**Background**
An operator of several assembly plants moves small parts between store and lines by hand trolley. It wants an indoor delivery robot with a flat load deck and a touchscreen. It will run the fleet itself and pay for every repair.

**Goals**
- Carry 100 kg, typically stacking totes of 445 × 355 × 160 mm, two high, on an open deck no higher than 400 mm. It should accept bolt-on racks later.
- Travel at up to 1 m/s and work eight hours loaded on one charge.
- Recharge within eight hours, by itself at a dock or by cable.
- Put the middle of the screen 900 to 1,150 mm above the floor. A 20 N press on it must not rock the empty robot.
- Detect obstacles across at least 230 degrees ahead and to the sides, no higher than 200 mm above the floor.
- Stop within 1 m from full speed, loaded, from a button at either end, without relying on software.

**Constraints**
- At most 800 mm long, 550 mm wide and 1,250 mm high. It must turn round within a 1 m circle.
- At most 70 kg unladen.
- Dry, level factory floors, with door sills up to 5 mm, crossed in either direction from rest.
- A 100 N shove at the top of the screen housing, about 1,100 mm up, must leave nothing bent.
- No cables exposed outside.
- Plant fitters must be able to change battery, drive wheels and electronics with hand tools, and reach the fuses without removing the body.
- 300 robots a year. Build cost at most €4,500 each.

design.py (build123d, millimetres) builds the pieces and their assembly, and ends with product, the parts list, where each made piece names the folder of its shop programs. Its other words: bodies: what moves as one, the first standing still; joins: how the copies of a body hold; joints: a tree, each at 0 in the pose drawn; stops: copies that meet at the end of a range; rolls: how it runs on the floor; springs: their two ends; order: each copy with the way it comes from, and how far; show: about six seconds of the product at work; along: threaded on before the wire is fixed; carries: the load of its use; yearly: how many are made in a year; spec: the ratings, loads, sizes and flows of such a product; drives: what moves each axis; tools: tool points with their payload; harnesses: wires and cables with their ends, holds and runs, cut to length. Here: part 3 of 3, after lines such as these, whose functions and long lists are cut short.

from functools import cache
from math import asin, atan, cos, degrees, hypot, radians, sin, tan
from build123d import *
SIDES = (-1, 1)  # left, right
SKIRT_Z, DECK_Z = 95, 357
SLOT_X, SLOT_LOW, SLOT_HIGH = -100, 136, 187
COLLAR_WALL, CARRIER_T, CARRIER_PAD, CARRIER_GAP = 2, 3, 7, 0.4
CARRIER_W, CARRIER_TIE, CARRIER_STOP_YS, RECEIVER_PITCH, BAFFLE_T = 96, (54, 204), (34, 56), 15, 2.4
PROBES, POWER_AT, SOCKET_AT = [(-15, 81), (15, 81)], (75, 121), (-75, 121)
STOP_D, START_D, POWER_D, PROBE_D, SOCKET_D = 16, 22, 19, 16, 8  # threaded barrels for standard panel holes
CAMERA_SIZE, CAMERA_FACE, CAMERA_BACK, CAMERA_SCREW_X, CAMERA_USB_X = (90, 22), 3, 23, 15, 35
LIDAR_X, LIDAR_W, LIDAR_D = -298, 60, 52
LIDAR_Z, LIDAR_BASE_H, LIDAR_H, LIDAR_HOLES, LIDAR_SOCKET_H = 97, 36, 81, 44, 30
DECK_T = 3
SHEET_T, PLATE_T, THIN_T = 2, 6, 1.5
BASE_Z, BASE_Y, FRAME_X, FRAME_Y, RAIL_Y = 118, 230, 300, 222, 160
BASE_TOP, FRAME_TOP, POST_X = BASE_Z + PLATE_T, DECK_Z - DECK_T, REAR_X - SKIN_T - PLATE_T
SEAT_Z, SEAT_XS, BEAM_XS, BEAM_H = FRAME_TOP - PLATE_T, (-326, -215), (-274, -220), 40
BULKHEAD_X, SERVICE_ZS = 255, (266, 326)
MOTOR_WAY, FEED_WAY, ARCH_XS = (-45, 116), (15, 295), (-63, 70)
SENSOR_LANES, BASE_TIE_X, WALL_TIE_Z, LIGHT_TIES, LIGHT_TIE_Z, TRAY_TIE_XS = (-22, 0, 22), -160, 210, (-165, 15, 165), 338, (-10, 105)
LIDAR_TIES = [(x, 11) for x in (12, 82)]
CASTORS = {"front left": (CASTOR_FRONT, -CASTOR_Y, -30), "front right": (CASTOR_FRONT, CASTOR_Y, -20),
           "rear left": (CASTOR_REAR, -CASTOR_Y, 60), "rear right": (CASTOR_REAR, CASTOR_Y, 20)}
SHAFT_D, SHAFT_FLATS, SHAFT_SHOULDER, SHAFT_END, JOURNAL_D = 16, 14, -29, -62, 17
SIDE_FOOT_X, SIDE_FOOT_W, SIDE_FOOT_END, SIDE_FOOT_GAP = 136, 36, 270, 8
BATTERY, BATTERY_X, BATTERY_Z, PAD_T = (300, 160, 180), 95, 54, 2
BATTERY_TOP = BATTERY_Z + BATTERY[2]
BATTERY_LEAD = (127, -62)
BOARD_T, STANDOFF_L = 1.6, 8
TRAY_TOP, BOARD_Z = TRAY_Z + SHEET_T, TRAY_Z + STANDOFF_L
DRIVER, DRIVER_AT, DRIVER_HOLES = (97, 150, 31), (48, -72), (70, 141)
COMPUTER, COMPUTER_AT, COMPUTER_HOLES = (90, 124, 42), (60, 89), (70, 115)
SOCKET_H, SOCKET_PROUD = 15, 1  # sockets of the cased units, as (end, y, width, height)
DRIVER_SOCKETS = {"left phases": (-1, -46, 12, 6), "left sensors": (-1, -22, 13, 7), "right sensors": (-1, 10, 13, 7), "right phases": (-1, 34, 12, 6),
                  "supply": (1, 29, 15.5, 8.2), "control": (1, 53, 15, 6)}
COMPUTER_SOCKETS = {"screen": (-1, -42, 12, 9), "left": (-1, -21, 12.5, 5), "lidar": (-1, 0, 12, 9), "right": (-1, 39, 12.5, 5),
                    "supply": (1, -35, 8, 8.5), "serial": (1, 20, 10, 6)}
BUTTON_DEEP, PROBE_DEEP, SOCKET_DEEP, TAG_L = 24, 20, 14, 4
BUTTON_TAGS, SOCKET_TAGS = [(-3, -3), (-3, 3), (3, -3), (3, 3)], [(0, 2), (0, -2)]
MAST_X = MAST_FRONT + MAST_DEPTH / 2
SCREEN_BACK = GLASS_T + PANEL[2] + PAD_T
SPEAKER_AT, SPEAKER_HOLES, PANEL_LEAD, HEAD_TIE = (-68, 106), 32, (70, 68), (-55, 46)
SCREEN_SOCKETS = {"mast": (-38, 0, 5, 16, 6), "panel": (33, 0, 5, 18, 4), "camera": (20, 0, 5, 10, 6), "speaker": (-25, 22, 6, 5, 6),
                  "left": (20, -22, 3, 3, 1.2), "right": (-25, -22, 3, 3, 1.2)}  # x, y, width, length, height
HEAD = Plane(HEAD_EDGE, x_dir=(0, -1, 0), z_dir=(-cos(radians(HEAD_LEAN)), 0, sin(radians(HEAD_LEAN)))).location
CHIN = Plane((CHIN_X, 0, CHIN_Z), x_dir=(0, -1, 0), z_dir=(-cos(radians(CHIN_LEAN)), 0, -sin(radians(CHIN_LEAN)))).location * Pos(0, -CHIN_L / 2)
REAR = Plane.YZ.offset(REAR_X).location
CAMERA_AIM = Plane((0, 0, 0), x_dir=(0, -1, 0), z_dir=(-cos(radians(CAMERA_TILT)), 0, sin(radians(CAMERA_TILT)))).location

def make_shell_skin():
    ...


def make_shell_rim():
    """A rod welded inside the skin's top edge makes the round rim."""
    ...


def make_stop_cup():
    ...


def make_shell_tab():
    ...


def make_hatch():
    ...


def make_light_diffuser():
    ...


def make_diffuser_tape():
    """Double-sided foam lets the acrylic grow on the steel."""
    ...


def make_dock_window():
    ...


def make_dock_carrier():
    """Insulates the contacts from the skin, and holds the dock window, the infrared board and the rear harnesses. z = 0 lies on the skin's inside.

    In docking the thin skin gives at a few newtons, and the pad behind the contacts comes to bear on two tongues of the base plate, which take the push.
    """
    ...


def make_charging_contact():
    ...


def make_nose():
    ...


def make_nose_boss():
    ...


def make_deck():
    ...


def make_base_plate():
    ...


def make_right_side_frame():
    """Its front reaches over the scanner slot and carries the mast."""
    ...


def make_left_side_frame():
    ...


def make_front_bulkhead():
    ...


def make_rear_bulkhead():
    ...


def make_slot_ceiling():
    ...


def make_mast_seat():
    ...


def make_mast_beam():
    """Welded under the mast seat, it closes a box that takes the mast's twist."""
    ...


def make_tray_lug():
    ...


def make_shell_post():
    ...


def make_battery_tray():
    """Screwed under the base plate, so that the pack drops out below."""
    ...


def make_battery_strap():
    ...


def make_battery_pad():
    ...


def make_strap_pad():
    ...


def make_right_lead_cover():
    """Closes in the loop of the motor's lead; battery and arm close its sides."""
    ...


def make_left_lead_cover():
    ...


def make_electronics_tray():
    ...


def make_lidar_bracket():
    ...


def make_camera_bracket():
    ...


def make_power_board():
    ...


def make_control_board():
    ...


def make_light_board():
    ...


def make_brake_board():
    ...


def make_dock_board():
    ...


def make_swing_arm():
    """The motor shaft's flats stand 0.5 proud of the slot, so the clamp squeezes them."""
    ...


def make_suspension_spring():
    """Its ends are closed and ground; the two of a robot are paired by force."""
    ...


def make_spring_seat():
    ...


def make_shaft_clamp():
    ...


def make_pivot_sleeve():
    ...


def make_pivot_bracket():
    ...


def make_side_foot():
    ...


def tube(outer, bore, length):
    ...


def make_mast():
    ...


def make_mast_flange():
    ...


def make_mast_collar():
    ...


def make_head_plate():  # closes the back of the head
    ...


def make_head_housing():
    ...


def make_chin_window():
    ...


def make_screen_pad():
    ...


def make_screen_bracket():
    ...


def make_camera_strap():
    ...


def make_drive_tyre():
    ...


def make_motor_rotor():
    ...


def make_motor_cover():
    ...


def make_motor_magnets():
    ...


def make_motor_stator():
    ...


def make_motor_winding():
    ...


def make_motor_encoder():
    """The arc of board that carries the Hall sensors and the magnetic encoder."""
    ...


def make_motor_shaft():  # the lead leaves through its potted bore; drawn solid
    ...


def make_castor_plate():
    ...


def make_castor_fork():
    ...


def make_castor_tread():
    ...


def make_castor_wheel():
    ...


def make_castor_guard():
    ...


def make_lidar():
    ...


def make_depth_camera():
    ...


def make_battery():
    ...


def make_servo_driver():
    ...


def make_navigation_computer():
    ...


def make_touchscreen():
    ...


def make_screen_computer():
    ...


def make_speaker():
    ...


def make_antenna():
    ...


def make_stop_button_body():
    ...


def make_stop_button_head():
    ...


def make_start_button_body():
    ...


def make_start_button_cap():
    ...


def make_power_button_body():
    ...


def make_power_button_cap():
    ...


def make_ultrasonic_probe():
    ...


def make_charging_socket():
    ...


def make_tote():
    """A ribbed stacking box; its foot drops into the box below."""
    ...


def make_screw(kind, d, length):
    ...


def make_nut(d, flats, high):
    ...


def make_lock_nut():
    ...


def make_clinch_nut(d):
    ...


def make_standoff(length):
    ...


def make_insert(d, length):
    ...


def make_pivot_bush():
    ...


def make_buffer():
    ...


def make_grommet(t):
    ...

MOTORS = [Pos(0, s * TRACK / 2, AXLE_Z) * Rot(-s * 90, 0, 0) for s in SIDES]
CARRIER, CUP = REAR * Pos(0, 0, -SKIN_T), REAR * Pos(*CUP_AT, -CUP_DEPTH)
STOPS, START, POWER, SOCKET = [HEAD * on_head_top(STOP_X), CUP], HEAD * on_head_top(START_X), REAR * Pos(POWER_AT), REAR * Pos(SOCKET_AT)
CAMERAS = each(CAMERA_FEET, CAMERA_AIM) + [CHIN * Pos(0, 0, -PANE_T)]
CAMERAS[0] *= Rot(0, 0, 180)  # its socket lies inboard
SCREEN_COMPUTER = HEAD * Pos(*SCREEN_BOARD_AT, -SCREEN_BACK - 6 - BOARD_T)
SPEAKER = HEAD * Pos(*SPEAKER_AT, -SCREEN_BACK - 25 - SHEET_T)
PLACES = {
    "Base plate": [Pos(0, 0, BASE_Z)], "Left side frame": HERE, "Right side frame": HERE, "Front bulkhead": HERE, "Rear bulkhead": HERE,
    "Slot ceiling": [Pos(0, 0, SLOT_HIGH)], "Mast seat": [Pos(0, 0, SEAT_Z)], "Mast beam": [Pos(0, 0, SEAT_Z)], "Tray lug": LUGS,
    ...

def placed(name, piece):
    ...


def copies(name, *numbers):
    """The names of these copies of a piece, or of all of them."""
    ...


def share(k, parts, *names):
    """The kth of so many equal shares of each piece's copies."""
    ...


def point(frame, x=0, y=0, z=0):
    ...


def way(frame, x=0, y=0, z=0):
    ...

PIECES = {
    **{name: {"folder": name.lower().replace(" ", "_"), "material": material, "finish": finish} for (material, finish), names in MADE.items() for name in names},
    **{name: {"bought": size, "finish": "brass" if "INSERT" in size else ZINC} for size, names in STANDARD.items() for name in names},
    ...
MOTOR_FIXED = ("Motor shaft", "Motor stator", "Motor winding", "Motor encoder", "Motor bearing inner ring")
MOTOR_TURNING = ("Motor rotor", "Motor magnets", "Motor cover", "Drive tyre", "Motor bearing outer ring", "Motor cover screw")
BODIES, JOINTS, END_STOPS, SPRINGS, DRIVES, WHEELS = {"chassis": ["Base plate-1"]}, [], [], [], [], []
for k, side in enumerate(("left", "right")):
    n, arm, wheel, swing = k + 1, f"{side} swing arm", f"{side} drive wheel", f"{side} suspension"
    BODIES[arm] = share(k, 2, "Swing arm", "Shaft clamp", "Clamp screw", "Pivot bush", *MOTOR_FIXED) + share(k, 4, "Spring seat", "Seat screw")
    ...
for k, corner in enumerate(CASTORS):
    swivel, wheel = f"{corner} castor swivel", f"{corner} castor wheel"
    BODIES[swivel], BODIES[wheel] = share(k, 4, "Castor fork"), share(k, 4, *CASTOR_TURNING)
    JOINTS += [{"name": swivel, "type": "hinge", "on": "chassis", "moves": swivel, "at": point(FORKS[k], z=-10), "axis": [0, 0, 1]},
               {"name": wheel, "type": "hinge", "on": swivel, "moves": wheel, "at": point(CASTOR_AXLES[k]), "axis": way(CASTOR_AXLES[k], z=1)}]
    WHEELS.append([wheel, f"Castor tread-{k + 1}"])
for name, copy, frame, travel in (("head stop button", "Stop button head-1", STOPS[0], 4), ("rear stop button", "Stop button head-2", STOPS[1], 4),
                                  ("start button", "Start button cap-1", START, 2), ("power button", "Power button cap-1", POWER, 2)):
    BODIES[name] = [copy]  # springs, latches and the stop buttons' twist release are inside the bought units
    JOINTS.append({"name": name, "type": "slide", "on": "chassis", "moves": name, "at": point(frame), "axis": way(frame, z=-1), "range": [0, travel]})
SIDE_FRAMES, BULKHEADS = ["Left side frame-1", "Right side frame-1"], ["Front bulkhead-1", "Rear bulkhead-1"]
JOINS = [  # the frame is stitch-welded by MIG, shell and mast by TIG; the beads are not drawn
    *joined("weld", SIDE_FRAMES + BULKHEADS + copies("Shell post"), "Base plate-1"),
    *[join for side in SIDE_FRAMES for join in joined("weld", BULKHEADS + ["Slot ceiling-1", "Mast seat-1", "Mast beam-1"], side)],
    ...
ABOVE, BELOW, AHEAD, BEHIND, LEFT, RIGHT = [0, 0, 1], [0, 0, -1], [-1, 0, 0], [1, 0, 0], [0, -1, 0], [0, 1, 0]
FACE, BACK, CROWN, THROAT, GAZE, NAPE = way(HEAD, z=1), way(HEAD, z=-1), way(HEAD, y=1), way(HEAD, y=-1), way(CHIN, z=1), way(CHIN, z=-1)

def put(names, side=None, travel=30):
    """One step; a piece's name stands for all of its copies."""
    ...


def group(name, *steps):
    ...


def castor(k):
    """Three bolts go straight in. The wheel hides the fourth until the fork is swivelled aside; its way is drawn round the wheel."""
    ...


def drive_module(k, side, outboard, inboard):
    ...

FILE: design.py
def hub_motor(k, outboard):
    """It follows the bracket screws: the spring holds the arm on its droop buffer, where the tyre covers one of them."""
    return [put(share(k, 2, *MOTOR_FIXED, *MOTOR_TURNING), outboard, 60), put(f"Shaft clamp-{k + 1}", BELOW), put(share(k, 2, "Clamp screw"), BELOW)]


ORDER = [
    group("mast seat", put("Mast seat"), put("Mast beam", BELOW)),
    *[group(f"side {k + 1}", put(SIDE_FRAMES[k]), put(share(k, 4, "Frame nut") + share(k, 2, "Rack nut"), BELOW), put(share(k, 2, "Light standoff"), inboard))
      for k, inboard in enumerate((RIGHT, LEFT))],
    *[group(f"lug {n}", put(f"Tray lug-{n}"), put(f"Frame nut-{n + 10}", BELOW)) for n in range(1, 5)],
    group("rear wall", put(BULKHEADS[1]), put(copies("Frame nut", 9, 10), BELOW)), group("ceiling", put("Slot ceiling"), put(copies("Frame nut", 15, 16), BELOW)),
    group("front wall", put(BULKHEADS[0]), put("Brake standoff", AHEAD)),
    group("frame", put("Base plate"), put("@front wall", ABOVE), put("@rear wall", ABOVE), *[put(f"@lug {n}", BEHIND if n < 3 else AHEAD) for n in range(1, 5)],
          put("@side 1", LEFT, 80), put("@side 2", RIGHT, 80), put("@mast seat", ABOVE, 60), put("@ceiling", AHEAD, 260), put("Shell post", BEHIND)),
    put("@frame"), put("Base grommet", ABOVE), put(["Wall grommet-1", "Brake board"], BEHIND), put("Brake board screw", BEHIND),
    *castor(0), *castor(1), *castor(2), *castor(3), put(["Bump buffer", "Droop buffer"], BELOW),
    put(copies("Spring seat", 3, 4), BELOW), put(copies("Seat screw", 3, 4), BELOW), put("Suspension spring", BELOW),  # the frame lies on its back
    drive_module(0, "left", LEFT, RIGHT), drive_module(1, "right", RIGHT, LEFT),
    put("@left drive", BELOW, 180), put("@right drive", BELOW, 180), put("Bracket screw", BELOW), *hub_motor(0, LEFT), *hub_motor(1, RIGHT),
    put("Side foot", BELOW), put("Side foot screw", BELOW), put("Side foot buffer", BELOW),
    group("strap", put("Battery strap"), put("Strap pad", BELOW, 120)), put("@strap", ABOVE, 240), put(copies("Battery screw", 5, 6), ABOVE),
    group("battery", put("Battery tray"), put("Battery pad", ABOVE, 80), put("Battery", ABOVE, 80)), put("@battery", BELOW, 220), put(copies("Battery screw")[:4], BELOW),
    put("Light board-1", LEFT), put(share(0, 2, "Light screw"), LEFT), put("Light board-2", RIGHT), put(share(1, 2, "Light screw"), RIGHT),
    group("scanner", put("Lidar bracket"), put("Lidar scanner", ABOVE), put("Lidar screw", BELOW)),
    put("@scanner", BELOW, 100), put("Sensor screw", BELOW),
    *[group(f"camera {k + 1}", put(f"Camera bracket-{k + 1}"), put(share(k, 2, "Foot nut"), ABOVE),
            put(f"Depth camera-{k + 1}", way(CAMERAS[k], z=1)), put(share(k, 3, "Camera screw"), way(CAMERAS[k], z=-1))) for k in range(2)],
    put("@camera 1", ABOVE), put("@camera 2", ABOVE), put("Foot screw", BELOW, BASE_Z),
    group("electronics", put("Electronics tray"), put(["Unit nut", "Board standoff"], BELOW), put("Wall grommet-2", ABOVE),
          put(["Servo driver", "Navigation computer", "Power board", "Control board"], ABOVE), put(["Unit screw", "Board screw"], ABOVE)),
    put("@electronics", ABOVE, 120), put("Tray screw", ABOVE),
    put(["Left lead cover", "Right lead cover"], BELOW, 80), put("Lead cover screw", BELOW),  # once the motor leads are in
    group("nose", put("Nose"), put("Nose boss", BELOW), put("Nose insert", BELOW)),
    {"put": ["@nose"], "path": [way(CAMERA_AIM, z=4), [0, 0, 46], [-300, 0, 0]]}, put("Nose screw", BELOW, 15),
    group("dock", put("Dock carrier"), put(copies("Carrier insert", 1, 2), AHEAD), put(["Carrier insert-3", "Dock window", "Charging contact"], BEHIND),
          put(["Contact screw", "Terminal screw", "Dock board"], AHEAD), put("Dock screw", AHEAD)),
    group("shell weldment", put("Shell skin"), put("Shell rim", ABOVE), put("Stop cup", AHEAD), put("Shell tab", BEHIND)),
    group("shell", put("@shell weldment"), put("Hatch nut", AHEAD), put("Diffuser tape-1", RIGHT), put("Light diffuser-1", RIGHT), put("Diffuser tape-2", LEFT), put("Light diffuser-2", LEFT),
          put("@dock", AHEAD), put(["Carrier screw", "Ultrasonic probe", "Charging socket"], BEHIND), put([*copies("Panel nut", 3, 4), "Socket nut"], AHEAD),
          put(["Power button body", "Power button cap"], BEHIND, 40), put("Power button nut", AHEAD),
          put(["Stop button body-2", "Stop button head-2"], BEHIND, 60), put("Panel nut-2", AHEAD)),
    {"put": ["@shell"], "path": [[1.5, 0, 0], [0, 0, 180], [14, 0, 0], [0, 0, 120]]},  # held aft until the wired power button has passed the bulkhead's flange
    put(copies("Shell screw")[:4], BEHIND), put(copies("Shell screw", 5, 6), ABOVE),
    put("Hatch", BEHIND), put("Hatch screw", BEHIND),
    group("deck", put("Deck"), put("Deck grommet", ABOVE)), put("@deck", ABOVE), put("Deck screw", ABOVE),
    group("screen bracket", put("Screen bracket"), put(["Screen standoff", "Speaker standoff"], FACE), put("Screen pad", FACE),
          put(["Screen computer", "Speaker"], BACK), put(["Computer screw", "Speaker screw"], BACK)),
    group("camera 3", put("Camera strap"), put("Depth camera-3", GAZE), put(copies("Camera screw", 5, 6), NAPE)),
    group("head", put("Head housing"), put(["Head insert", "Screen insert", "Strap insert"], BACK, 50), put("Touchscreen", FACE), put("Chin window", GAZE),
          put(["Stop button body-1", "Stop button head-1"], CROWN, 40), put(["Start button body", "Start button cap"], CROWN, 40), put(["Panel nut-1", "Start button nut"], THROAT),
          {"put": ["@camera 3"], "path": [way(CHIN, z=-4), way(HEAD, z=-50)]}, put("Strap screw", BACK, 40),
          put("@screen bracket", BACK, 50), put("Screen screw", BACK, 50), put("Antenna-1", RIGHT, 5), put("Antenna-2", LEFT, 5)),
    group("mast weldment", put("Mast flange"), put("Mast", ABOVE), put("Mast collar", BEHIND, 60), put("Head plate", FACE)),
    group("mast", put("@mast weldment"), put("@head", FACE, 60), put("Head screw", BACK)),
    put("@mast", ABOVE, 60), put("Mast screw", ABOVE), put("Tote-1", ABOVE), put("Tote-2", ABOVE),
]

# Wiring
#   38.4 V   battery, BMS 30 A, XT60, fuse 20 A, shunt     12 A   feeds all below; charged at 5 A by the strips or the socket (diodes, fuse 7.5 A)
#   drive    38.4 V through two 80 V MOSFETs, precharged   10 A   servo driver
#   logic    38.4 V, fuse 3 A, soft-start MOSFET          1.4 A   the three converters of the power board; it rises in 15 ms, with less than 5 A
#   12 V PC  converter U1, fuse 4 A                       2.1 A   navigation computer, which feeds both nose cameras by USB; the lidar, by a resettable fuse of 0.75 A
#   12 V     converter U2, fuse 3 A                       1.8 A   by resettable fuses: the head 1.5 A (screen computer, lamp), side lights 0.75 A, stop loop 0.5 A
#   5 V      converter U3, fuse 1 A                       0.2 A   control board, charge gauge, ultrasonic probes (0.2 A); its 3.3 V feeds the dock board
# Each hub motor has one channel of the servo driver (15 A), which reads its Hall sensors, encoder and thermistor and takes orders by CAN.
# The control board reads the second contact of each stop button, the start and power buttons, the relays' third poles, the probes, the dock board, the charge gauge,
# and the volts on dock, socket and drive. It arms the drive only after both relays have reported fallen.
# The power button carries 2 mA for the MOSFET's gate. When it opens, the controller holds the logic rail until both computers have shut down.
# Stop loop: 12 V, head stop button, rear stop button, the controller's switch, COIL. COIL holds the MOSFETs, the driver's enable and the brake board's two relays.
# When it falls (a stop button, the power button, a fuse, the BMS, a broken or earthed wire) the relays part the motors from the driver and short their windings,
# at once and with no software. At 1 N m an ampere and 1.2 ohm that gives 340 N at 1 m/s, more than the tyres grip: loaded, it stops in 0.45 m, or 0.55 m at a friction of 0.4.
# Loaded, it starts forward over a 5 mm sill with 252 of its 286 N of thrust, at a friction of 0.35.
# There are no parking brakes and no fans: it is for level floors, and can be pushed slowly when off. Shorted, it creeps down 3 degrees at 0.15 m/s.

def on_board(board, ref, **more):
    return {"board": board, "ref": ref, **more}


def end(copy, by, frame, place, out, row=(1, 0, 0), **more):
    return {"on": copy, "by": by, "at": point(frame, *place), "out": way(frame, *out), "row": way(frame, *row), **more}


def on_case(name, size, socket, by):
    side, y = socket[:2]
    return end(f"{name}-1", by, PLACES[name][0], (side * (size[0] / 2 + SOCKET_PROUD), y, SOCKET_H), (side, 0, 0), RIGHT, keyed="label")


def on_driver(socket, by):
    return on_case("Servo driver", DRIVER, DRIVER_SOCKETS[socket], by)


def on_computer(socket, by):
    return on_case("Navigation computer", COMPUTER, COMPUTER_SOCKETS[socket], by)


def on_screen(socket, by, **more):
    x, y, width, length, high = SCREEN_SOCKETS[socket]
    return end("Screen computer-1", by, SCREEN_COMPUTER, (x, y, -high), BELOW, BEHIND if width > length else RIGHT, **more)


def on_camera(k):
    return end(f"Depth camera-{k + 1}", "USB-C", CAMERAS[k], (CAMERA_USB_X, 0, -CAMERA_BACK), BELOW)


def on_tags(copy, frame, tags=BUTTON_TAGS, deep=BUTTON_DEEP, **more):
    return end(copy, "solder", frame, (0, 0, -deep - TAG_L), BELOW, pins={str(n): point(frame, *p, -deep - TAG_L) for n, p in enumerate(tags, 1)}, **more)


def tie(copy, place, along):
    return {"tie": copy, "at": list(place), "along": along}


def breakout(place, along):
    return {"at": list(place), "along": along}


def straight(first, second, size, *wires):
    """Wires from pin to like pin."""
    return fanned(first, 1, second, size, *wires)


def harness(name, after, ends, runs, wires=(), cables=(), holds=None):
    return {"name": name, "after": after, "ends": ends, "holds": holds or {}, "runs": runs, "wires": list(wires), "cables": list(cables)}


def ethernet(first, pins, second, other_pins):
    """100BASE-TX on two twisted pairs."""
    cores = [[net, str(a), str(b), colour, 0.02] for net, a, b, colour in zip(("ETH_TX+", "ETH_TX-", "ETH_RX+", "ETH_RX-"), pins, other_pins, ("white", "orange", "white", "green"))]
    return [{"kind": "2x0.14 twisted pair", "d": 2, "from": first, "to": second, "cores": pair} for pair in (cores[:2], cores[2:])]


def sensor_ties(y, r):
    return {"floor": tie("Base plate-1", (BASE_TIE_X, y, BASE_TOP + r), BEHIND), "wall": tie(BULKHEADS[0], (SLOT_X + SHEET_T + r, y, WALL_TIE_Z), ABOVE)}


def carrier_tie(s, r):
    return {**tie("Dock carrier-1", point(CARRIER, s * CARRIER_TIE[0], CARRIER_TIE[1], -CARRIER_PAD - r), BELOW), "after": ON_SHELL}


def fanned(first, start, second, size, *wires):
    """Wires from a run of one plug's pins to all the pins of another end: (net, colour, amps)."""
    return [[net, f"{first}.{start + n}", f"{second}.{n + 1}", f"{size} {colour}", amps] for n, (net, colour, amps) in enumerate(wires)]


WORLD, POWER_PCB, CONTROL_PCB, BRAKE_PCB, RJ45_PINS = Location(), "Power board-1", "Control board-1", "Brake board-1", (1, 2, 3, 6)
ON_TRAY, IN_FRAME, ON_SHELL, IN_SHELL, IN_HEAD = "Board screw-1", "Tray screw-1", "Panel nut-2", "Shell screw-5", "Antenna-2"
MAST_PLUG, BY_LENGTH = [MAST_X, 0, DECK_Z + 70], "the left lead is too short for the right header"
MAST_WIRES = [("+12V_HEAD", "red", 1.1), ("GND", "black", 1.1), ("+12V_STOP", "yellow", 0.2), ("LOOP", "orange", 0.2),
              ("STOP1", "white", 0.01), ("GND", "black", 0.01), ("START", "green", 0.01), ("LAMP", "blue", 0.02)]
MOTOR_SIGNALS = [("+5V_HALL", "red"), ("GND", "black"), ("HALL_U", "yellow"), ("HALL_V", "green"), ("HALL_W", "blue"), ("ENC_A", "white"), ("ENC_B", "grey"), ("NTC", "brown")]
PHASES = [("U", "yellow"), ("V", "green"), ("W", "blue")]
PROBE_WIRES = [("+5V_PROBE", "red", 0.02), ("GND", "black", 0.02), ("RS485A", "yellow", 0.01), ("RS485B", "white", 0.01)]

HARNESSES = [
    harness("Drive supply", ON_TRAY, {"board": on_board(POWER_PCB, "J2", keyed="male, the battery's is female"), "driver": on_driver("supply", "XT60")},
            [["board", 150, [170, -5, 325], [140, -38, 295], "driver"]], straight("board", "driver", "AWG12 silicone", ("GND", "black", 10), ("VDRIVE", "red", 10))),
    harness("Board link", ON_TRAY, {"power": on_board(POWER_PCB, "J5"), "control": on_board(CONTROL_PCB, "J1", keyed="12 ways")}, [["power", 85, [161, 30, 304], "control"]],
            straight("power", "control", "AWG22", ("+12V", "red", 1.8), ("GND", "black", 1), ("+5V", "orange", 0.2), ("COIL", "yellow", 0.01), ("SCL", "green", 0.01), ("GND", "black", 1),
                     ("SDA", "blue", 0.01), ("DRIVE_SENSE", "white", 0.01), ("DOCK_SENSE", "grey", 0.01), ("CABLE_SENSE", "brown", 0.01),
                     ("KEY", "violet", 0.01), ("HOLD", "pink", 0.01))),
    harness("Computer supply", ON_TRAY, {"board": on_board(POWER_PCB, "J4"), "computer": on_computer("supply", "JST VH 2")},
            [["board", 160, [152, -15, 306], [140, 38, 290], "computer"]], straight("board", "computer", "AWG20", ("+12V_PC", "red", 2.1), ("GND", "black", 2.1))),

    harness("CAN", ON_TRAY, {"board": on_board(CONTROL_PCB, "J2"), "driver": on_driver("control", "JST XH 5")},
            [{"via": ["board", 160, [165, 38, 318], [130, -5, 312], "driver"], "cover": "twisted"}],
            straight("board", "driver", "AWG26", ("CANH", "yellow", 0.05), ("CANL", "green", 0.05), ("GND", "black", 0.05), ("COIL", "orange", 0.01), ("GND", "black", 0.01))),
    harness("Serial", ON_TRAY, {"board": on_board(CONTROL_PCB, "J3"), "computer": on_computer("serial", "JST XH 3")},
            [{"via": ["board", 70, [146, 111, 294], "computer"], "cover": "twisted"}],
            straight("board", "computer", "AWG26", ("TX>RX", "white", 0.01), ("RX>TX", "green", 0.01), ("GND", "black", 0.01))),
    harness("Battery lead", IN_FRAME, {"pack": end("Battery-1", "lead", WORLD, (*BATTERY_LEAD, BATTERY_TOP + 4), ABOVE, pitch=4),
                                       "board": on_board(POWER_PCB, "J1", keyed="female, the driver's is male")},
            [["pack", 220, [*BATTERY_LEAD, 285], [160, -52, 320], [210, -10, 324], "board"]], straight("pack", "board", "AWG12 silicone", ("GND", "black", 12), ("BAT", "red", 12))),
    harness("Lidar", IN_FRAME, {"lidar": end("Lidar scanner-1", "JST GH 6", PLACES["Lidar scanner"][0], (LIDAR_W / 2, 0, LIDAR_SOCKET_H), BEHIND, RIGHT),
                                "data": on_computer("lidar", "RJ45"), "supply": on_board(POWER_PCB, "J6")},
            [{"via": ["lidar", 110, "floor", 160, [-95, 0, 129], [-76, 0, 155], "wall", 130, "fork"], "cover": "braid"}, ["fork", 50, "data"],
             {"via": ["wall", 148, [-70, 2, 255], [-30, 6, 270], "front", 72, "rear", 148, [135, -6, 275], [163, -30, 297], "supply"], "cover": "braid"}],
            straight("lidar", "supply", "AWG26", ("+12V_LIDAR", "red", 0.3), ("GND", "black", 0.3)), ethernet("lidar", range(3, 7), "data", RJ45_PINS),
            {**sensor_ties(0, 2.8), "fork": breakout((-55, 85, 277), [0.8, 0.6, 0]),
             **{name: tie("Electronics tray-1", (*bar, TRAY_TOP + 1.8), BEHIND) for name, bar in zip(("front", "rear"), LIDAR_TIES)}}),
    # Both rear harnesses are fitted and tied to the shell on the bench. Each ends in one plug, which is plugged through the hatch once the shell is down
    harness("Rear power", IN_SHELL,
            {"board": on_board(POWER_PCB, "J3"),
             **{name: end(f"Terminal screw-{n}", "ring M3", PLACES["Terminal screw"][n - 1], (0, 0, 0), AHEAD, ABOVE, after=ON_SHELL) for n, name in enumerate(("plus", "minus"), 1)},
             "socket": on_tags("Charging socket-1", SOCKET, SOCKET_TAGS, SOCKET_DEEP, after=ON_SHELL), "button": on_tags("Power button body-1", POWER, after=ON_SHELL)},
            [{"via": ["board", 190, [BULKHEAD_X, -52, 312], [312, -54, 265], "carrier", 36, "foot"], "cover": "braid"},
             ["foot", 75, [320, -24, 132], "plus"], ["foot", 95, [316, -25, 128], [319, -24, 109], "minus"], ["foot", 75, [302, -70, 135], "socket"],
             ["foot", 170, [304, 0, 148], [294, 62, 135], "button"]],
            [["DOCK", "board.1", "plus.1", "AWG18 silicone red", 5], ["GND", "board.5", "minus.1", "AWG18 silicone black", 5],
             ["CABLE", "board.2", "socket.1", "AWG18 silicone red", 5], ["GND", "board.6", "socket.2", "AWG18 silicone black", 5],
             ["BUTTON", "board.4", "button.1", "AWG22 white", 0.002], ["GND", "board.8", "button.2", "AWG22 black", 0.002],
             ["+12V", "board.3", "button.3", "AWG22 yellow", 0.02], ["GND", "board.7", "button.4", "AWG22 black", 0.02]],
            holds={"carrier": carrier_tie(-1, 4.2), "foot": breakout((318, -50, 170), [-0.3, 0.2, -0.93])}),
    harness("Rear signal", IN_SHELL,
            {"board": on_board(CONTROL_PCB, "J5"), "stop": on_tags("Stop button body-2", STOPS[1], after=ON_SHELL), "dock": on_board("Dock board-1", "J1", after=ON_SHELL),
             **{f"probe{n}": end(f"Ultrasonic probe-{n}", "lead", REAR, (*PROBES[n - 1], -PROBE_DEEP), BELOW, pitch=1.2) for n in (1, 2)}},
            [{"via": ["board", 70, [BULKHEAD_X, 66, 302], "high", 105, "carrier", 36, "foot"], "cover": "braid"},
             ["high", 125, [274, 125, 280], "stop"], ["foot", 65, [303, 28, 165], "dock"], {"via": ["foot", 75, "low"], "cover": "twisted"}, ["low", 50, "probe1"], ["low", 40, "probe2"]],
            [*fanned("board", 1, "stop", "AWG24", ("LOOP", "orange", 0.2), ("SAFE", "yellow", 0.2), ("STOP2", "white", 0.01), ("GND", "black", 0.01)),
             *fanned("board", 5, "dock", "AWG26", ("+3V3", "red", 0.02), ("GND", "black", 0.02), ("IR1", "white", 0.01), ("IR2", "green", 0.01), ("IR3", "blue", 0.01)),
             *fanned("board", 11, "probe1", "AWG26", *PROBE_WIRES), *fanned("board", 15, "probe2", "AWG26", *PROBE_WIRES)],
            holds={"high": breakout((284, 66, 292), [0.7, 0, -0.7]), "carrier": carrier_tie(1, 3), "foot": breakout((319, 50, 170), [-0.3, -0.3, -0.9]),
                   "low": breakout((300, 10, 112), BELOW)}),
    harness("Mast feed", IN_FRAME,
            {"board": on_board(CONTROL_PCB, "J4", keyed="11 ways"), "relays": on_board(BRAKE_PCB, "J5"), "data": on_computer("screen", "RJ45"),
             "foot": {"by": "Micro-Fit 2x6", "at": MAST_PLUG, "out": BELOW, "row": RIGHT, "mates": "Mast.foot"}},
            [{"via": ["board", 130, [143, 66, 305], [132, 25, 274], "rear", 120, "front", 75, "fork", 185, [SLOT_X, *FEED_WAY], "beam", 160, [MAST_X, 0, SEAT_Z], "foot"], "cover": "braid"},
             ["data", 80, "fork"], {"via": ["front", 150, [-36, 5, 295], [-42, -40, 338], "relays"], "cover": "twisted"}],
            straight("board", "foot", "AWG24", *MAST_WIRES) + fanned("board", 9, "relays", "AWG24", ("COIL", "violet", 0.18), ("GND", "black", 0.19), ("BRAKED", "grey", 0.013)),
            ethernet("data", RJ45_PINS, "foot", range(9, 13)),
            {**{name: tie("Electronics tray-1", (x, FEED_WAY[0], TRAY_TOP + 3.2), AHEAD) for name, x in zip(("front", "rear"), TRAY_TIE_XS)},
             "fork": breakout((-72, *FEED_WAY), AHEAD), "beam": tie("Mast beam-1", (sum(BEAM_XS) / 2, 0, SEAT_Z - BEAM_H - 3.8), AHEAD)}),
    harness("Mast", IN_HEAD,
            {"foot": {"by": "Micro-Fit 2x6", "at": MAST_PLUG, "out": ABOVE, "row": RIGHT, "mates": "Mast feed.foot"}, "screen": on_screen("mast", "JST PH 7"),
             "stop": on_tags("Stop button body-1", STOPS[0]), "start": on_tags("Start button body-1", START)},
            [{"via": ["foot", 650, [MAST_X, 50, 570], [MAST_X, -50, 760], [-290, 50, 920], "bracket"], "cover": "braid"},  # with slack to plug in under the raised mast
             ["bracket", 70, point(HEAD, -48, 70, -28), point(HEAD, -36, 68, -39), "screen"],
             ["bracket", 50, "fork"], ["fork", 42, "stop"], ["fork", 105, point(HEAD, 10, 110, -20), "start"]],
            [[net, f"foot.{n}", to, f"AWG24 {colour}", amps] for n, ((net, colour, amps), to)
             in enumerate(zip(MAST_WIRES, ("screen.1", "screen.2", "stop.1", "stop.2", "stop.3", "stop.4", "start.1", "start.4")), 1)]
            + [["GND", "stop.4", "start.2", "AWG24 black", 0.01], ["+12V_HEAD", "screen.7", "start.3", "AWG24 red", 0.02]], ethernet("foot", range(9, 13), "screen", range(3, 7)),
            {"bracket": tie("Screen bracket-1", point(HEAD, *HEAD_TIE, -SCREEN_BACK - THIN_T - 3.8), CROWN), "fork": breakout(point(HEAD, -42, 92, -16), CROWN)}),
    harness("Panel", IN_HEAD, {"panel": end("Touchscreen-1", "lead", HEAD, (*PANEL_LEAD, PAD_T - SCREEN_BACK), BELOW, RIGHT), "screen": on_screen("panel", "FFC 30")},
            [["panel", 60, point(HEAD, 56, PANEL_LEAD[1], -34), "screen"]], cables=[{"kind": "FFC 30-way 0.5 pitch", "from": "panel", "to": "screen", "amps": 0.4}]),
    harness("Chin camera", IN_HEAD, {"camera": on_camera(2), "screen": on_screen("camera", "JST PH 4")},
            [["camera", 62, point(HEAD, 32, 52, -49), "screen"]], cables=[{"kind": "USB cable", "d": 3, "from": "camera", "to": "screen", "amps": 0.4}]),
    harness("Speaker", IN_HEAD, {"speaker": end("Speaker-1", "lead", SPEAKER, (11, 0, 11), BEHIND, RIGHT, pitch=2), "screen": on_screen("speaker", "JST PH 2")},
            [{"via": ["speaker", 55, point(HEAD, -24, 95, -35), "screen"], "cover": "twisted"}], straight("speaker", "screen", "AWG26", ("SPK+", "red", 0.8), ("SPK-", "black", 0.8))),
]
for k, (side, s) in enumerate(zip(("left", "right"), SIDES)):
    n, name, lane = k + 1, side.title(), SENSOR_LANES[2 * k]
    HARNESSES += [
        harness(f"{name} motor", IN_FRAME,
                {"motor": end(f"Motor shaft-{n}", "lead", MOTORS[k], (0, 0, SHAFT_END), BELOW), "phases": on_board(BRAKE_PCB, f"J{n}", keyed=BY_LENGTH),
                 "sensors": on_driver(f"{side} sensors", "Micro-Fit 2x4")},
                [{"via": ["motor", 200, [-20, s * 103, 83], [MOTOR_WAY[0], s * MOTOR_WAY[1], BASE_TOP], "wall", (56, 175)[k], "fork"], "cover": "sleeve"},
                 ["fork", (47, 50)[k], "phases"], ["fork", (66, 75)[k], "sensors"]],
                straight("motor", "phases", "AWG18 silicone", *[(f"{phase}{n}", colour, 5) for phase, colour in PHASES]),
                [{"kind": "8x0.08 screened flex cable", "d": 3.5, "from": "motor", "to": "sensors",
                  "cores": [[net, str(pin + 3), str(pin), colour, 0.05] for pin, (net, colour) in enumerate(MOTOR_SIGNALS, 1)]}],
                {"wall": tie(BULKHEADS[0], (SLOT_X + SHEET_T + 4.2, s * MOTOR_WAY[1], WALL_TIE_Z), ABOVE), "fork": breakout(((-65, -105, 253), (-58, -24, 256))[k], ([0.7, 0.15, 0.7], [0.55, -0.65, 0.52])[k])}),
        harness(f"{name} phases", IN_FRAME, {"board": on_board(BRAKE_PCB, f"J{n + 2}", keyed=BY_LENGTH), "driver": on_driver(f"{side} phases", "MR30")},
                [{"via": ["board", 100, "driver"], "cover": "twisted"}],
                straight("board", "driver", "AWG18 silicone", *[("DRIVE_" * (phase != "W") + f"{phase}{n}", colour, 5) for phase, colour in PHASES])),
        harness(f"{name} camera", IN_FRAME, {"camera": on_camera(k), "computer": on_computer(side, "USB-A")},
                [["camera", 165, [-270, s * 72, 105], [-235, s * 62, 127], [-200, s * 36, 128], "floor", 160, [-95, lane, 129], [-76, lane, 155], "wall", (175, 200)[k],
                  [-72, (30, 95)[k], (272, 290)[k]], "computer"]],
                cables=[{"kind": "USB cable", "d": 3.6, "from": "camera", "to": "computer", "amps": 0.4}], holds=sensor_ties(lane, 2.1)),
        harness(f"{name} light", IN_FRAME, {"board": on_board(CONTROL_PCB, f"J{n + 5}", keyed="both alike"), "light": on_board(f"Light board-{n}", "J1")},
                [{"via": ["board", *([102, "middle", 185], [107])[k], "side", 218, [240, s * 195, 300], [236, s * 192, 190], "light"], "cover": "twisted"}],
                straight("board", "light", "AWG24", ("+12V_LIGHT>+12V", "red", 0.26), ("LIGHT", "blue", 0.26)),
                holds={hold: tie(BULKHEADS[1], (BULKHEAD_X - 1.8, y, LIGHT_TIE_Z), [0, s, 0]) for hold, y in zip(("side", "middle"), (LIGHT_TIES[:2], LIGHT_TIES[2:])[k])}),
        harness(f"{name} antenna", IN_HEAD, {"antenna": end(f"Antenna-{n}", "lead", PLACES["Antenna"][k], (0, 0, 1), ABOVE), "screen": on_screen(side, "U.FL", exit=way(HEAD, -s), keyed="both alike")},
                [["antenna", (70, 85)[k], "screen"]], cables=[{"kind": "coax", "d": 1.13, "from": "antenna", "to": "screen"}]),
    ]

if __name__ == "__main__":
    assembly = Compound(children=[
        *placed("Base plate", make_base_plate()),  # Base plate
        *placed("Left side frame", make_left_side_frame()),  # Left side frame
        *placed("Right side frame", make_right_side_frame()),  # Right side frame
        *placed("Front bulkhead", make_front_bulkhead()),  # Front bulkhead
        *placed("Rear bulkhead", make_rear_bulkhead()),  # Rear bulkhead
        *placed("Slot ceiling", make_slot_ceiling()),  # Slot ceiling
        *placed("Mast seat", make_mast_seat()),  # Mast seat
        *placed("Mast beam", make_mast_beam()),  # Mast beam
        *placed("Tray lug", make_tray_lug()),  # Tray lug
        *placed("Shell post", make_shell_post()),  # Shell post
        *placed("Frame nut", make_clinch_nut(4)),  # Frame nut
        *placed("Rack nut", make_clinch_nut(5)),  # Rack nut
        *placed("Light standoff", make_standoff(4)),  # Light standoff
        *placed("Base grommet", make_grommet(PLATE_T)),  # Base grommet
        *placed("Wall grommet", make_grommet(SHEET_T)),  # Wall grommet
        *placed("Castor plate", make_castor_plate()),  # Castor plate
        *placed("Castor fork", make_castor_fork()),  # Castor fork
        *placed("Castor wheel", make_castor_wheel()),  # Castor wheel
        *placed("Castor tread", make_castor_tread()),  # Castor tread
        *placed("Castor guard", make_castor_guard()),  # Castor guard
        *placed("Castor bolt", make_screw("ISO4017", 6, 10)),  # Castor bolt
        *placed("Motor shaft", make_motor_shaft()),  # Motor shaft
        *placed("Motor stator", make_motor_stator()),  # Motor stator
        *placed("Motor winding", make_motor_winding()),  # Motor winding
        *placed("Motor encoder", make_motor_encoder()),  # Motor encoder
        *placed("Motor rotor", make_motor_rotor()),  # Motor rotor
        *placed("Motor magnets", make_motor_magnets()),  # Motor magnets
        *placed("Motor cover", make_motor_cover()),  # Motor cover
        *placed("Drive tyre", make_drive_tyre()),  # Drive tyre
        *placed("Motor bearing inner ring", tube(22.8, JOURNAL_D, 10)),  # Motor bearing inner ring
        *placed("Motor bearing outer ring", tube(35, 23, 10)),  # Motor bearing outer ring
        *placed("Motor cover screw", make_screw("ISO7380", 3, 8)),  # Motor cover screw
        *placed("Swing arm", make_swing_arm()),  # Swing arm
        *placed("Shaft clamp", make_shaft_clamp()),  # Shaft clamp
        *placed("Clamp screw", make_screw("ISO4762", 6, 20)),  # Clamp screw
        *placed("Pivot bush", make_pivot_bush()),  # Pivot bush
        *placed("Pivot sleeve", make_pivot_sleeve()),  # Pivot sleeve
        *placed("Pivot bracket", make_pivot_bracket()),  # Pivot bracket
        *placed("Pivot bolt", make_screw("ISO4762", 8, 55)),  # Pivot bolt
        *placed("Pivot nut", make_lock_nut()),  # Pivot nut
        *placed("Bracket screw", make_screw("ISO4762", 6, 10)),  # Bracket screw
        *placed("Bump buffer", make_buffer()),  # Bump buffer
        *placed("Droop buffer", make_buffer()),  # Droop buffer
        *placed("Suspension spring", make_suspension_spring()),  # Suspension spring
        *placed("Spring seat", make_spring_seat()),  # Spring seat
        *placed("Seat screw", make_screw("ISO7380", 6, 16)),  # Seat screw
        *placed("Side foot", make_side_foot()),  # Side foot
        *placed("Side foot screw", make_screw("ISO4762", 6, 12)),  # Side foot screw
        *placed("Side foot buffer", make_buffer()),  # Side foot buffer
        *placed("Battery tray", make_battery_tray()),  # Battery tray
        *placed("Battery strap", make_battery_strap()),  # Battery strap
        *placed("Battery", make_battery()),  # Battery
        *placed("Battery pad", make_battery_pad()),  # Battery pad
        *placed("Strap pad", make_strap_pad()),  # Strap pad
        *placed("Battery screw", make_screw("ISO4762", 6, 10)),  # Battery screw
        *placed("Left lead cover", make_left_lead_cover()),  # Left lead cover
        *placed("Right lead cover", make_right_lead_cover()),  # Right lead cover
        *placed("Lead cover screw", make_screw("ISO7380", 4, 8)),  # Lead cover screw
        *placed("Electronics tray", make_electronics_tray()),  # Electronics tray
        *placed("Tray screw", make_screw("ISO7380", 4, 8)),  # Tray screw
        *placed("Unit nut", make_clinch_nut(4)),  # Unit nut
        *placed("Unit screw", make_screw("ISO7380", 4, 8)),  # Unit screw
        *placed("Servo driver", make_servo_driver()),  # Servo driver
        *placed("Navigation computer", make_navigation_computer()),  # Navigation computer
        *placed("Board standoff", make_standoff(STANDOFF_L)),  # Board standoff
        *placed("Board screw", make_screw("ISO7380", 3, 6)),  # Board screw
        *placed("Power board", make_power_board()),  # Power board
        *placed("Control board", make_control_board()),  # Control board
        *placed("Brake standoff", make_standoff(STANDOFF_L)),  # Brake standoff
        *placed("Brake board", make_brake_board()),  # Brake board
        *placed("Brake board screw", make_screw("ISO7380", 3, 6)),  # Brake board screw
        *placed("Light board", make_light_board()),  # Light board
        *placed("Light screw", make_screw("ISO7380", 3, 6)),  # Light screw
        *placed("Lidar bracket", make_lidar_bracket()),  # Lidar bracket
        *placed("Lidar scanner", make_lidar()),  # Lidar scanner
        *placed("Lidar screw", make_screw("ISO7380", 3, 6)),  # Lidar screw
        *placed("Camera bracket", make_camera_bracket()),  # Camera bracket
        *placed("Depth camera", make_depth_camera()),  # Depth camera
        *placed("Camera screw", make_screw("ISO7380", 3, 6)),  # Camera screw
        *placed("Sensor screw", make_screw("ISO7380", 4, 8)),  # Sensor screw
        *placed("Foot nut", make_clinch_nut(4)),  # Foot nut
        *placed("Foot screw", make_screw("ISO7380", 4, 12)),  # Foot screw
        *placed("Nose", make_nose()),  # Nose
        *placed("Nose boss", make_nose_boss()),  # Nose boss
        *placed("Nose insert", make_insert(4, 6)),  # Nose insert
        *placed("Nose screw", make_screw("ISO7380", 4, 12)),  # Nose screw
        *placed("Shell skin", make_shell_skin()),  # Shell skin
        *placed("Shell rim", make_shell_rim()),  # Shell rim
        *placed("Stop cup", make_stop_cup()),  # Stop cup
        *placed("Shell tab", make_shell_tab()),  # Shell tab
        *placed("Shell screw", make_screw("ISO7380", 4, 8)),  # Shell screw
        *placed("Diffuser tape", make_diffuser_tape()),  # Diffuser tape
        *placed("Light diffuser", make_light_diffuser()),  # Light diffuser
        *placed("Hatch", make_hatch()),  # Hatch
        *placed("Hatch nut", make_clinch_nut(3)),  # Hatch nut
        *placed("Hatch screw", make_screw("ISO7380", 3, 6)),  # Hatch screw
        *placed("Dock carrier", make_dock_carrier()),  # Dock carrier
        *placed("Dock window", make_dock_window()),  # Dock window
        *placed("Carrier screw", make_screw("ISO7380", 3, 6)),  # Carrier screw
        *placed("Carrier insert", make_insert(3, 4)),  # Carrier insert
        *placed("Charging contact", make_charging_contact()),  # Charging contact
        *placed("Contact screw", make_screw("ISO7380", 3, 8)),  # Contact screw
        *placed("Terminal screw", make_screw("ISO7380", 3, 6)),  # Terminal screw
        *placed("Dock board", make_dock_board()),  # Dock board
        *placed("Dock screw", make_screw("ISO7380", 3, 6)),  # Dock screw
        *placed("Ultrasonic probe", make_ultrasonic_probe()),  # Ultrasonic probe
        *placed("Charging socket", make_charging_socket()),  # Charging socket
        *placed("Socket nut", make_nut(SOCKET_D, 11, 3)),  # Socket nut
        *placed("Power button body", make_power_button_body()),  # Power button body
        *placed("Power button cap", make_power_button_cap()),  # Power button cap
        *placed("Power button nut", make_nut(POWER_D, 22, 3)),  # Power button nut
        *placed("Stop button body", make_stop_button_body()),  # Stop button body
        *placed("Stop button head", make_stop_button_head()),  # Stop button head
        *placed("Panel nut", make_nut(STOP_D, 19, 3)),  # Panel nut
        *placed("Deck", make_deck()),  # Deck
        *placed("Deck screw", make_screw("ISO10642", 4, 10)),  # Deck screw
        *placed("Deck grommet", make_grommet(DECK_T)),  # Deck grommet
        *placed("Mast flange", make_mast_flange()),  # Mast flange
        *placed("Mast", make_mast()),  # Mast
        *placed("Mast collar", make_mast_collar()),  # Mast collar
        *placed("Mast screw", make_screw("ISO7380", 6, 16)),  # Mast screw
        *placed("Head plate", make_head_plate()),  # Head plate
        *placed("Head housing", make_head_housing()),  # Head housing
        *placed("Head insert", make_insert(4, 6)),  # Head insert
        *placed("Head screw", make_screw("ISO7380", 4, 8)),  # Head screw
        *placed("Touchscreen", make_touchscreen()),  # Touchscreen
        *placed("Screen pad", make_screen_pad()),  # Screen pad
        *placed("Screen bracket", make_screen_bracket()),  # Screen bracket
        *placed("Screen insert", make_insert(3, 4)),  # Screen insert
        *placed("Screen screw", make_screw("ISO7380", 3, 6)),  # Screen screw
        *placed("Screen standoff", make_standoff(6)),  # Screen standoff
        *placed("Screen computer", make_screen_computer()),  # Screen computer
        *placed("Speaker standoff", make_standoff(25)),  # Speaker standoff
        *placed("Speaker", make_speaker()),  # Speaker
        *placed("Computer screw", make_screw("ISO7380", 3, 6)),  # Computer screw
        *placed("Speaker screw", make_screw("ISO7380", 3, 6)),  # Speaker screw
        *placed("Antenna", make_antenna()),  # Antenna
        *placed("Chin window", make_chin_window()),  # Chin window
        *placed("Camera strap", make_camera_strap()),  # Camera strap
        *placed("Strap insert", make_insert(3, 4)),  # Strap insert
        *placed("Strap screw", make_screw("ISO7380", 3, 6)),  # Strap screw
        *placed("Start button body", make_start_button_body()),  # Start button body
        *placed("Start button cap", make_start_button_cap()),  # Start button cap
        *placed("Start button nut", make_nut(START_D, 25, 3)),  # Start button nut
        *placed("Tote", make_tote()),  # Tote
    ])

product = {
    "name": "Indoor delivery robot with touchscreen",
    "yearly": 300,
    "pieces": PIECES,
    "bodies": BODIES,
    "joins": JOINS + [["Tote-1", "Deck-1", "rests"], ["Tote-2", "Tote-1", "rests"]],
    "joints": JOINTS,
    "stops": END_STOPS,
    "springs": SPRINGS,
    "drives": DRIVES,
    "rolls": {"along": AHEAD, "wheels": WHEELS},
    "tools": [{"on": "Deck-1", "at": [0, 0, DECK_Z], "payload_kg": 100}],
    "carries": [{"on": ["Deck-1"], "newtons": 1000}],
    "order": ORDER,
    "harnesses": HARNESSES,
    "show": [
        {"move": {"power button": 2}, "light": True, "seconds": 0.3},
        {"move": {"start button": 2}, "seconds": 0.3},
        {"move": {"start button": 0, **{f"{corner} castor swivel": -turn for corner, (_, _, turn) in CASTORS.items()}, "roll": 80}, "seconds": 0.6},
        {"move": {"roll": 1800}, "seconds": 4.2},
        {"move": {"head stop button": 4}, "seconds": 0.5},
    ],
    "spec": {"size": [704, 2 * SIDE_FOOT_END, None], "grams": 64100, "volts": 38.4, "watts": 120, "run_hours": 8},
}
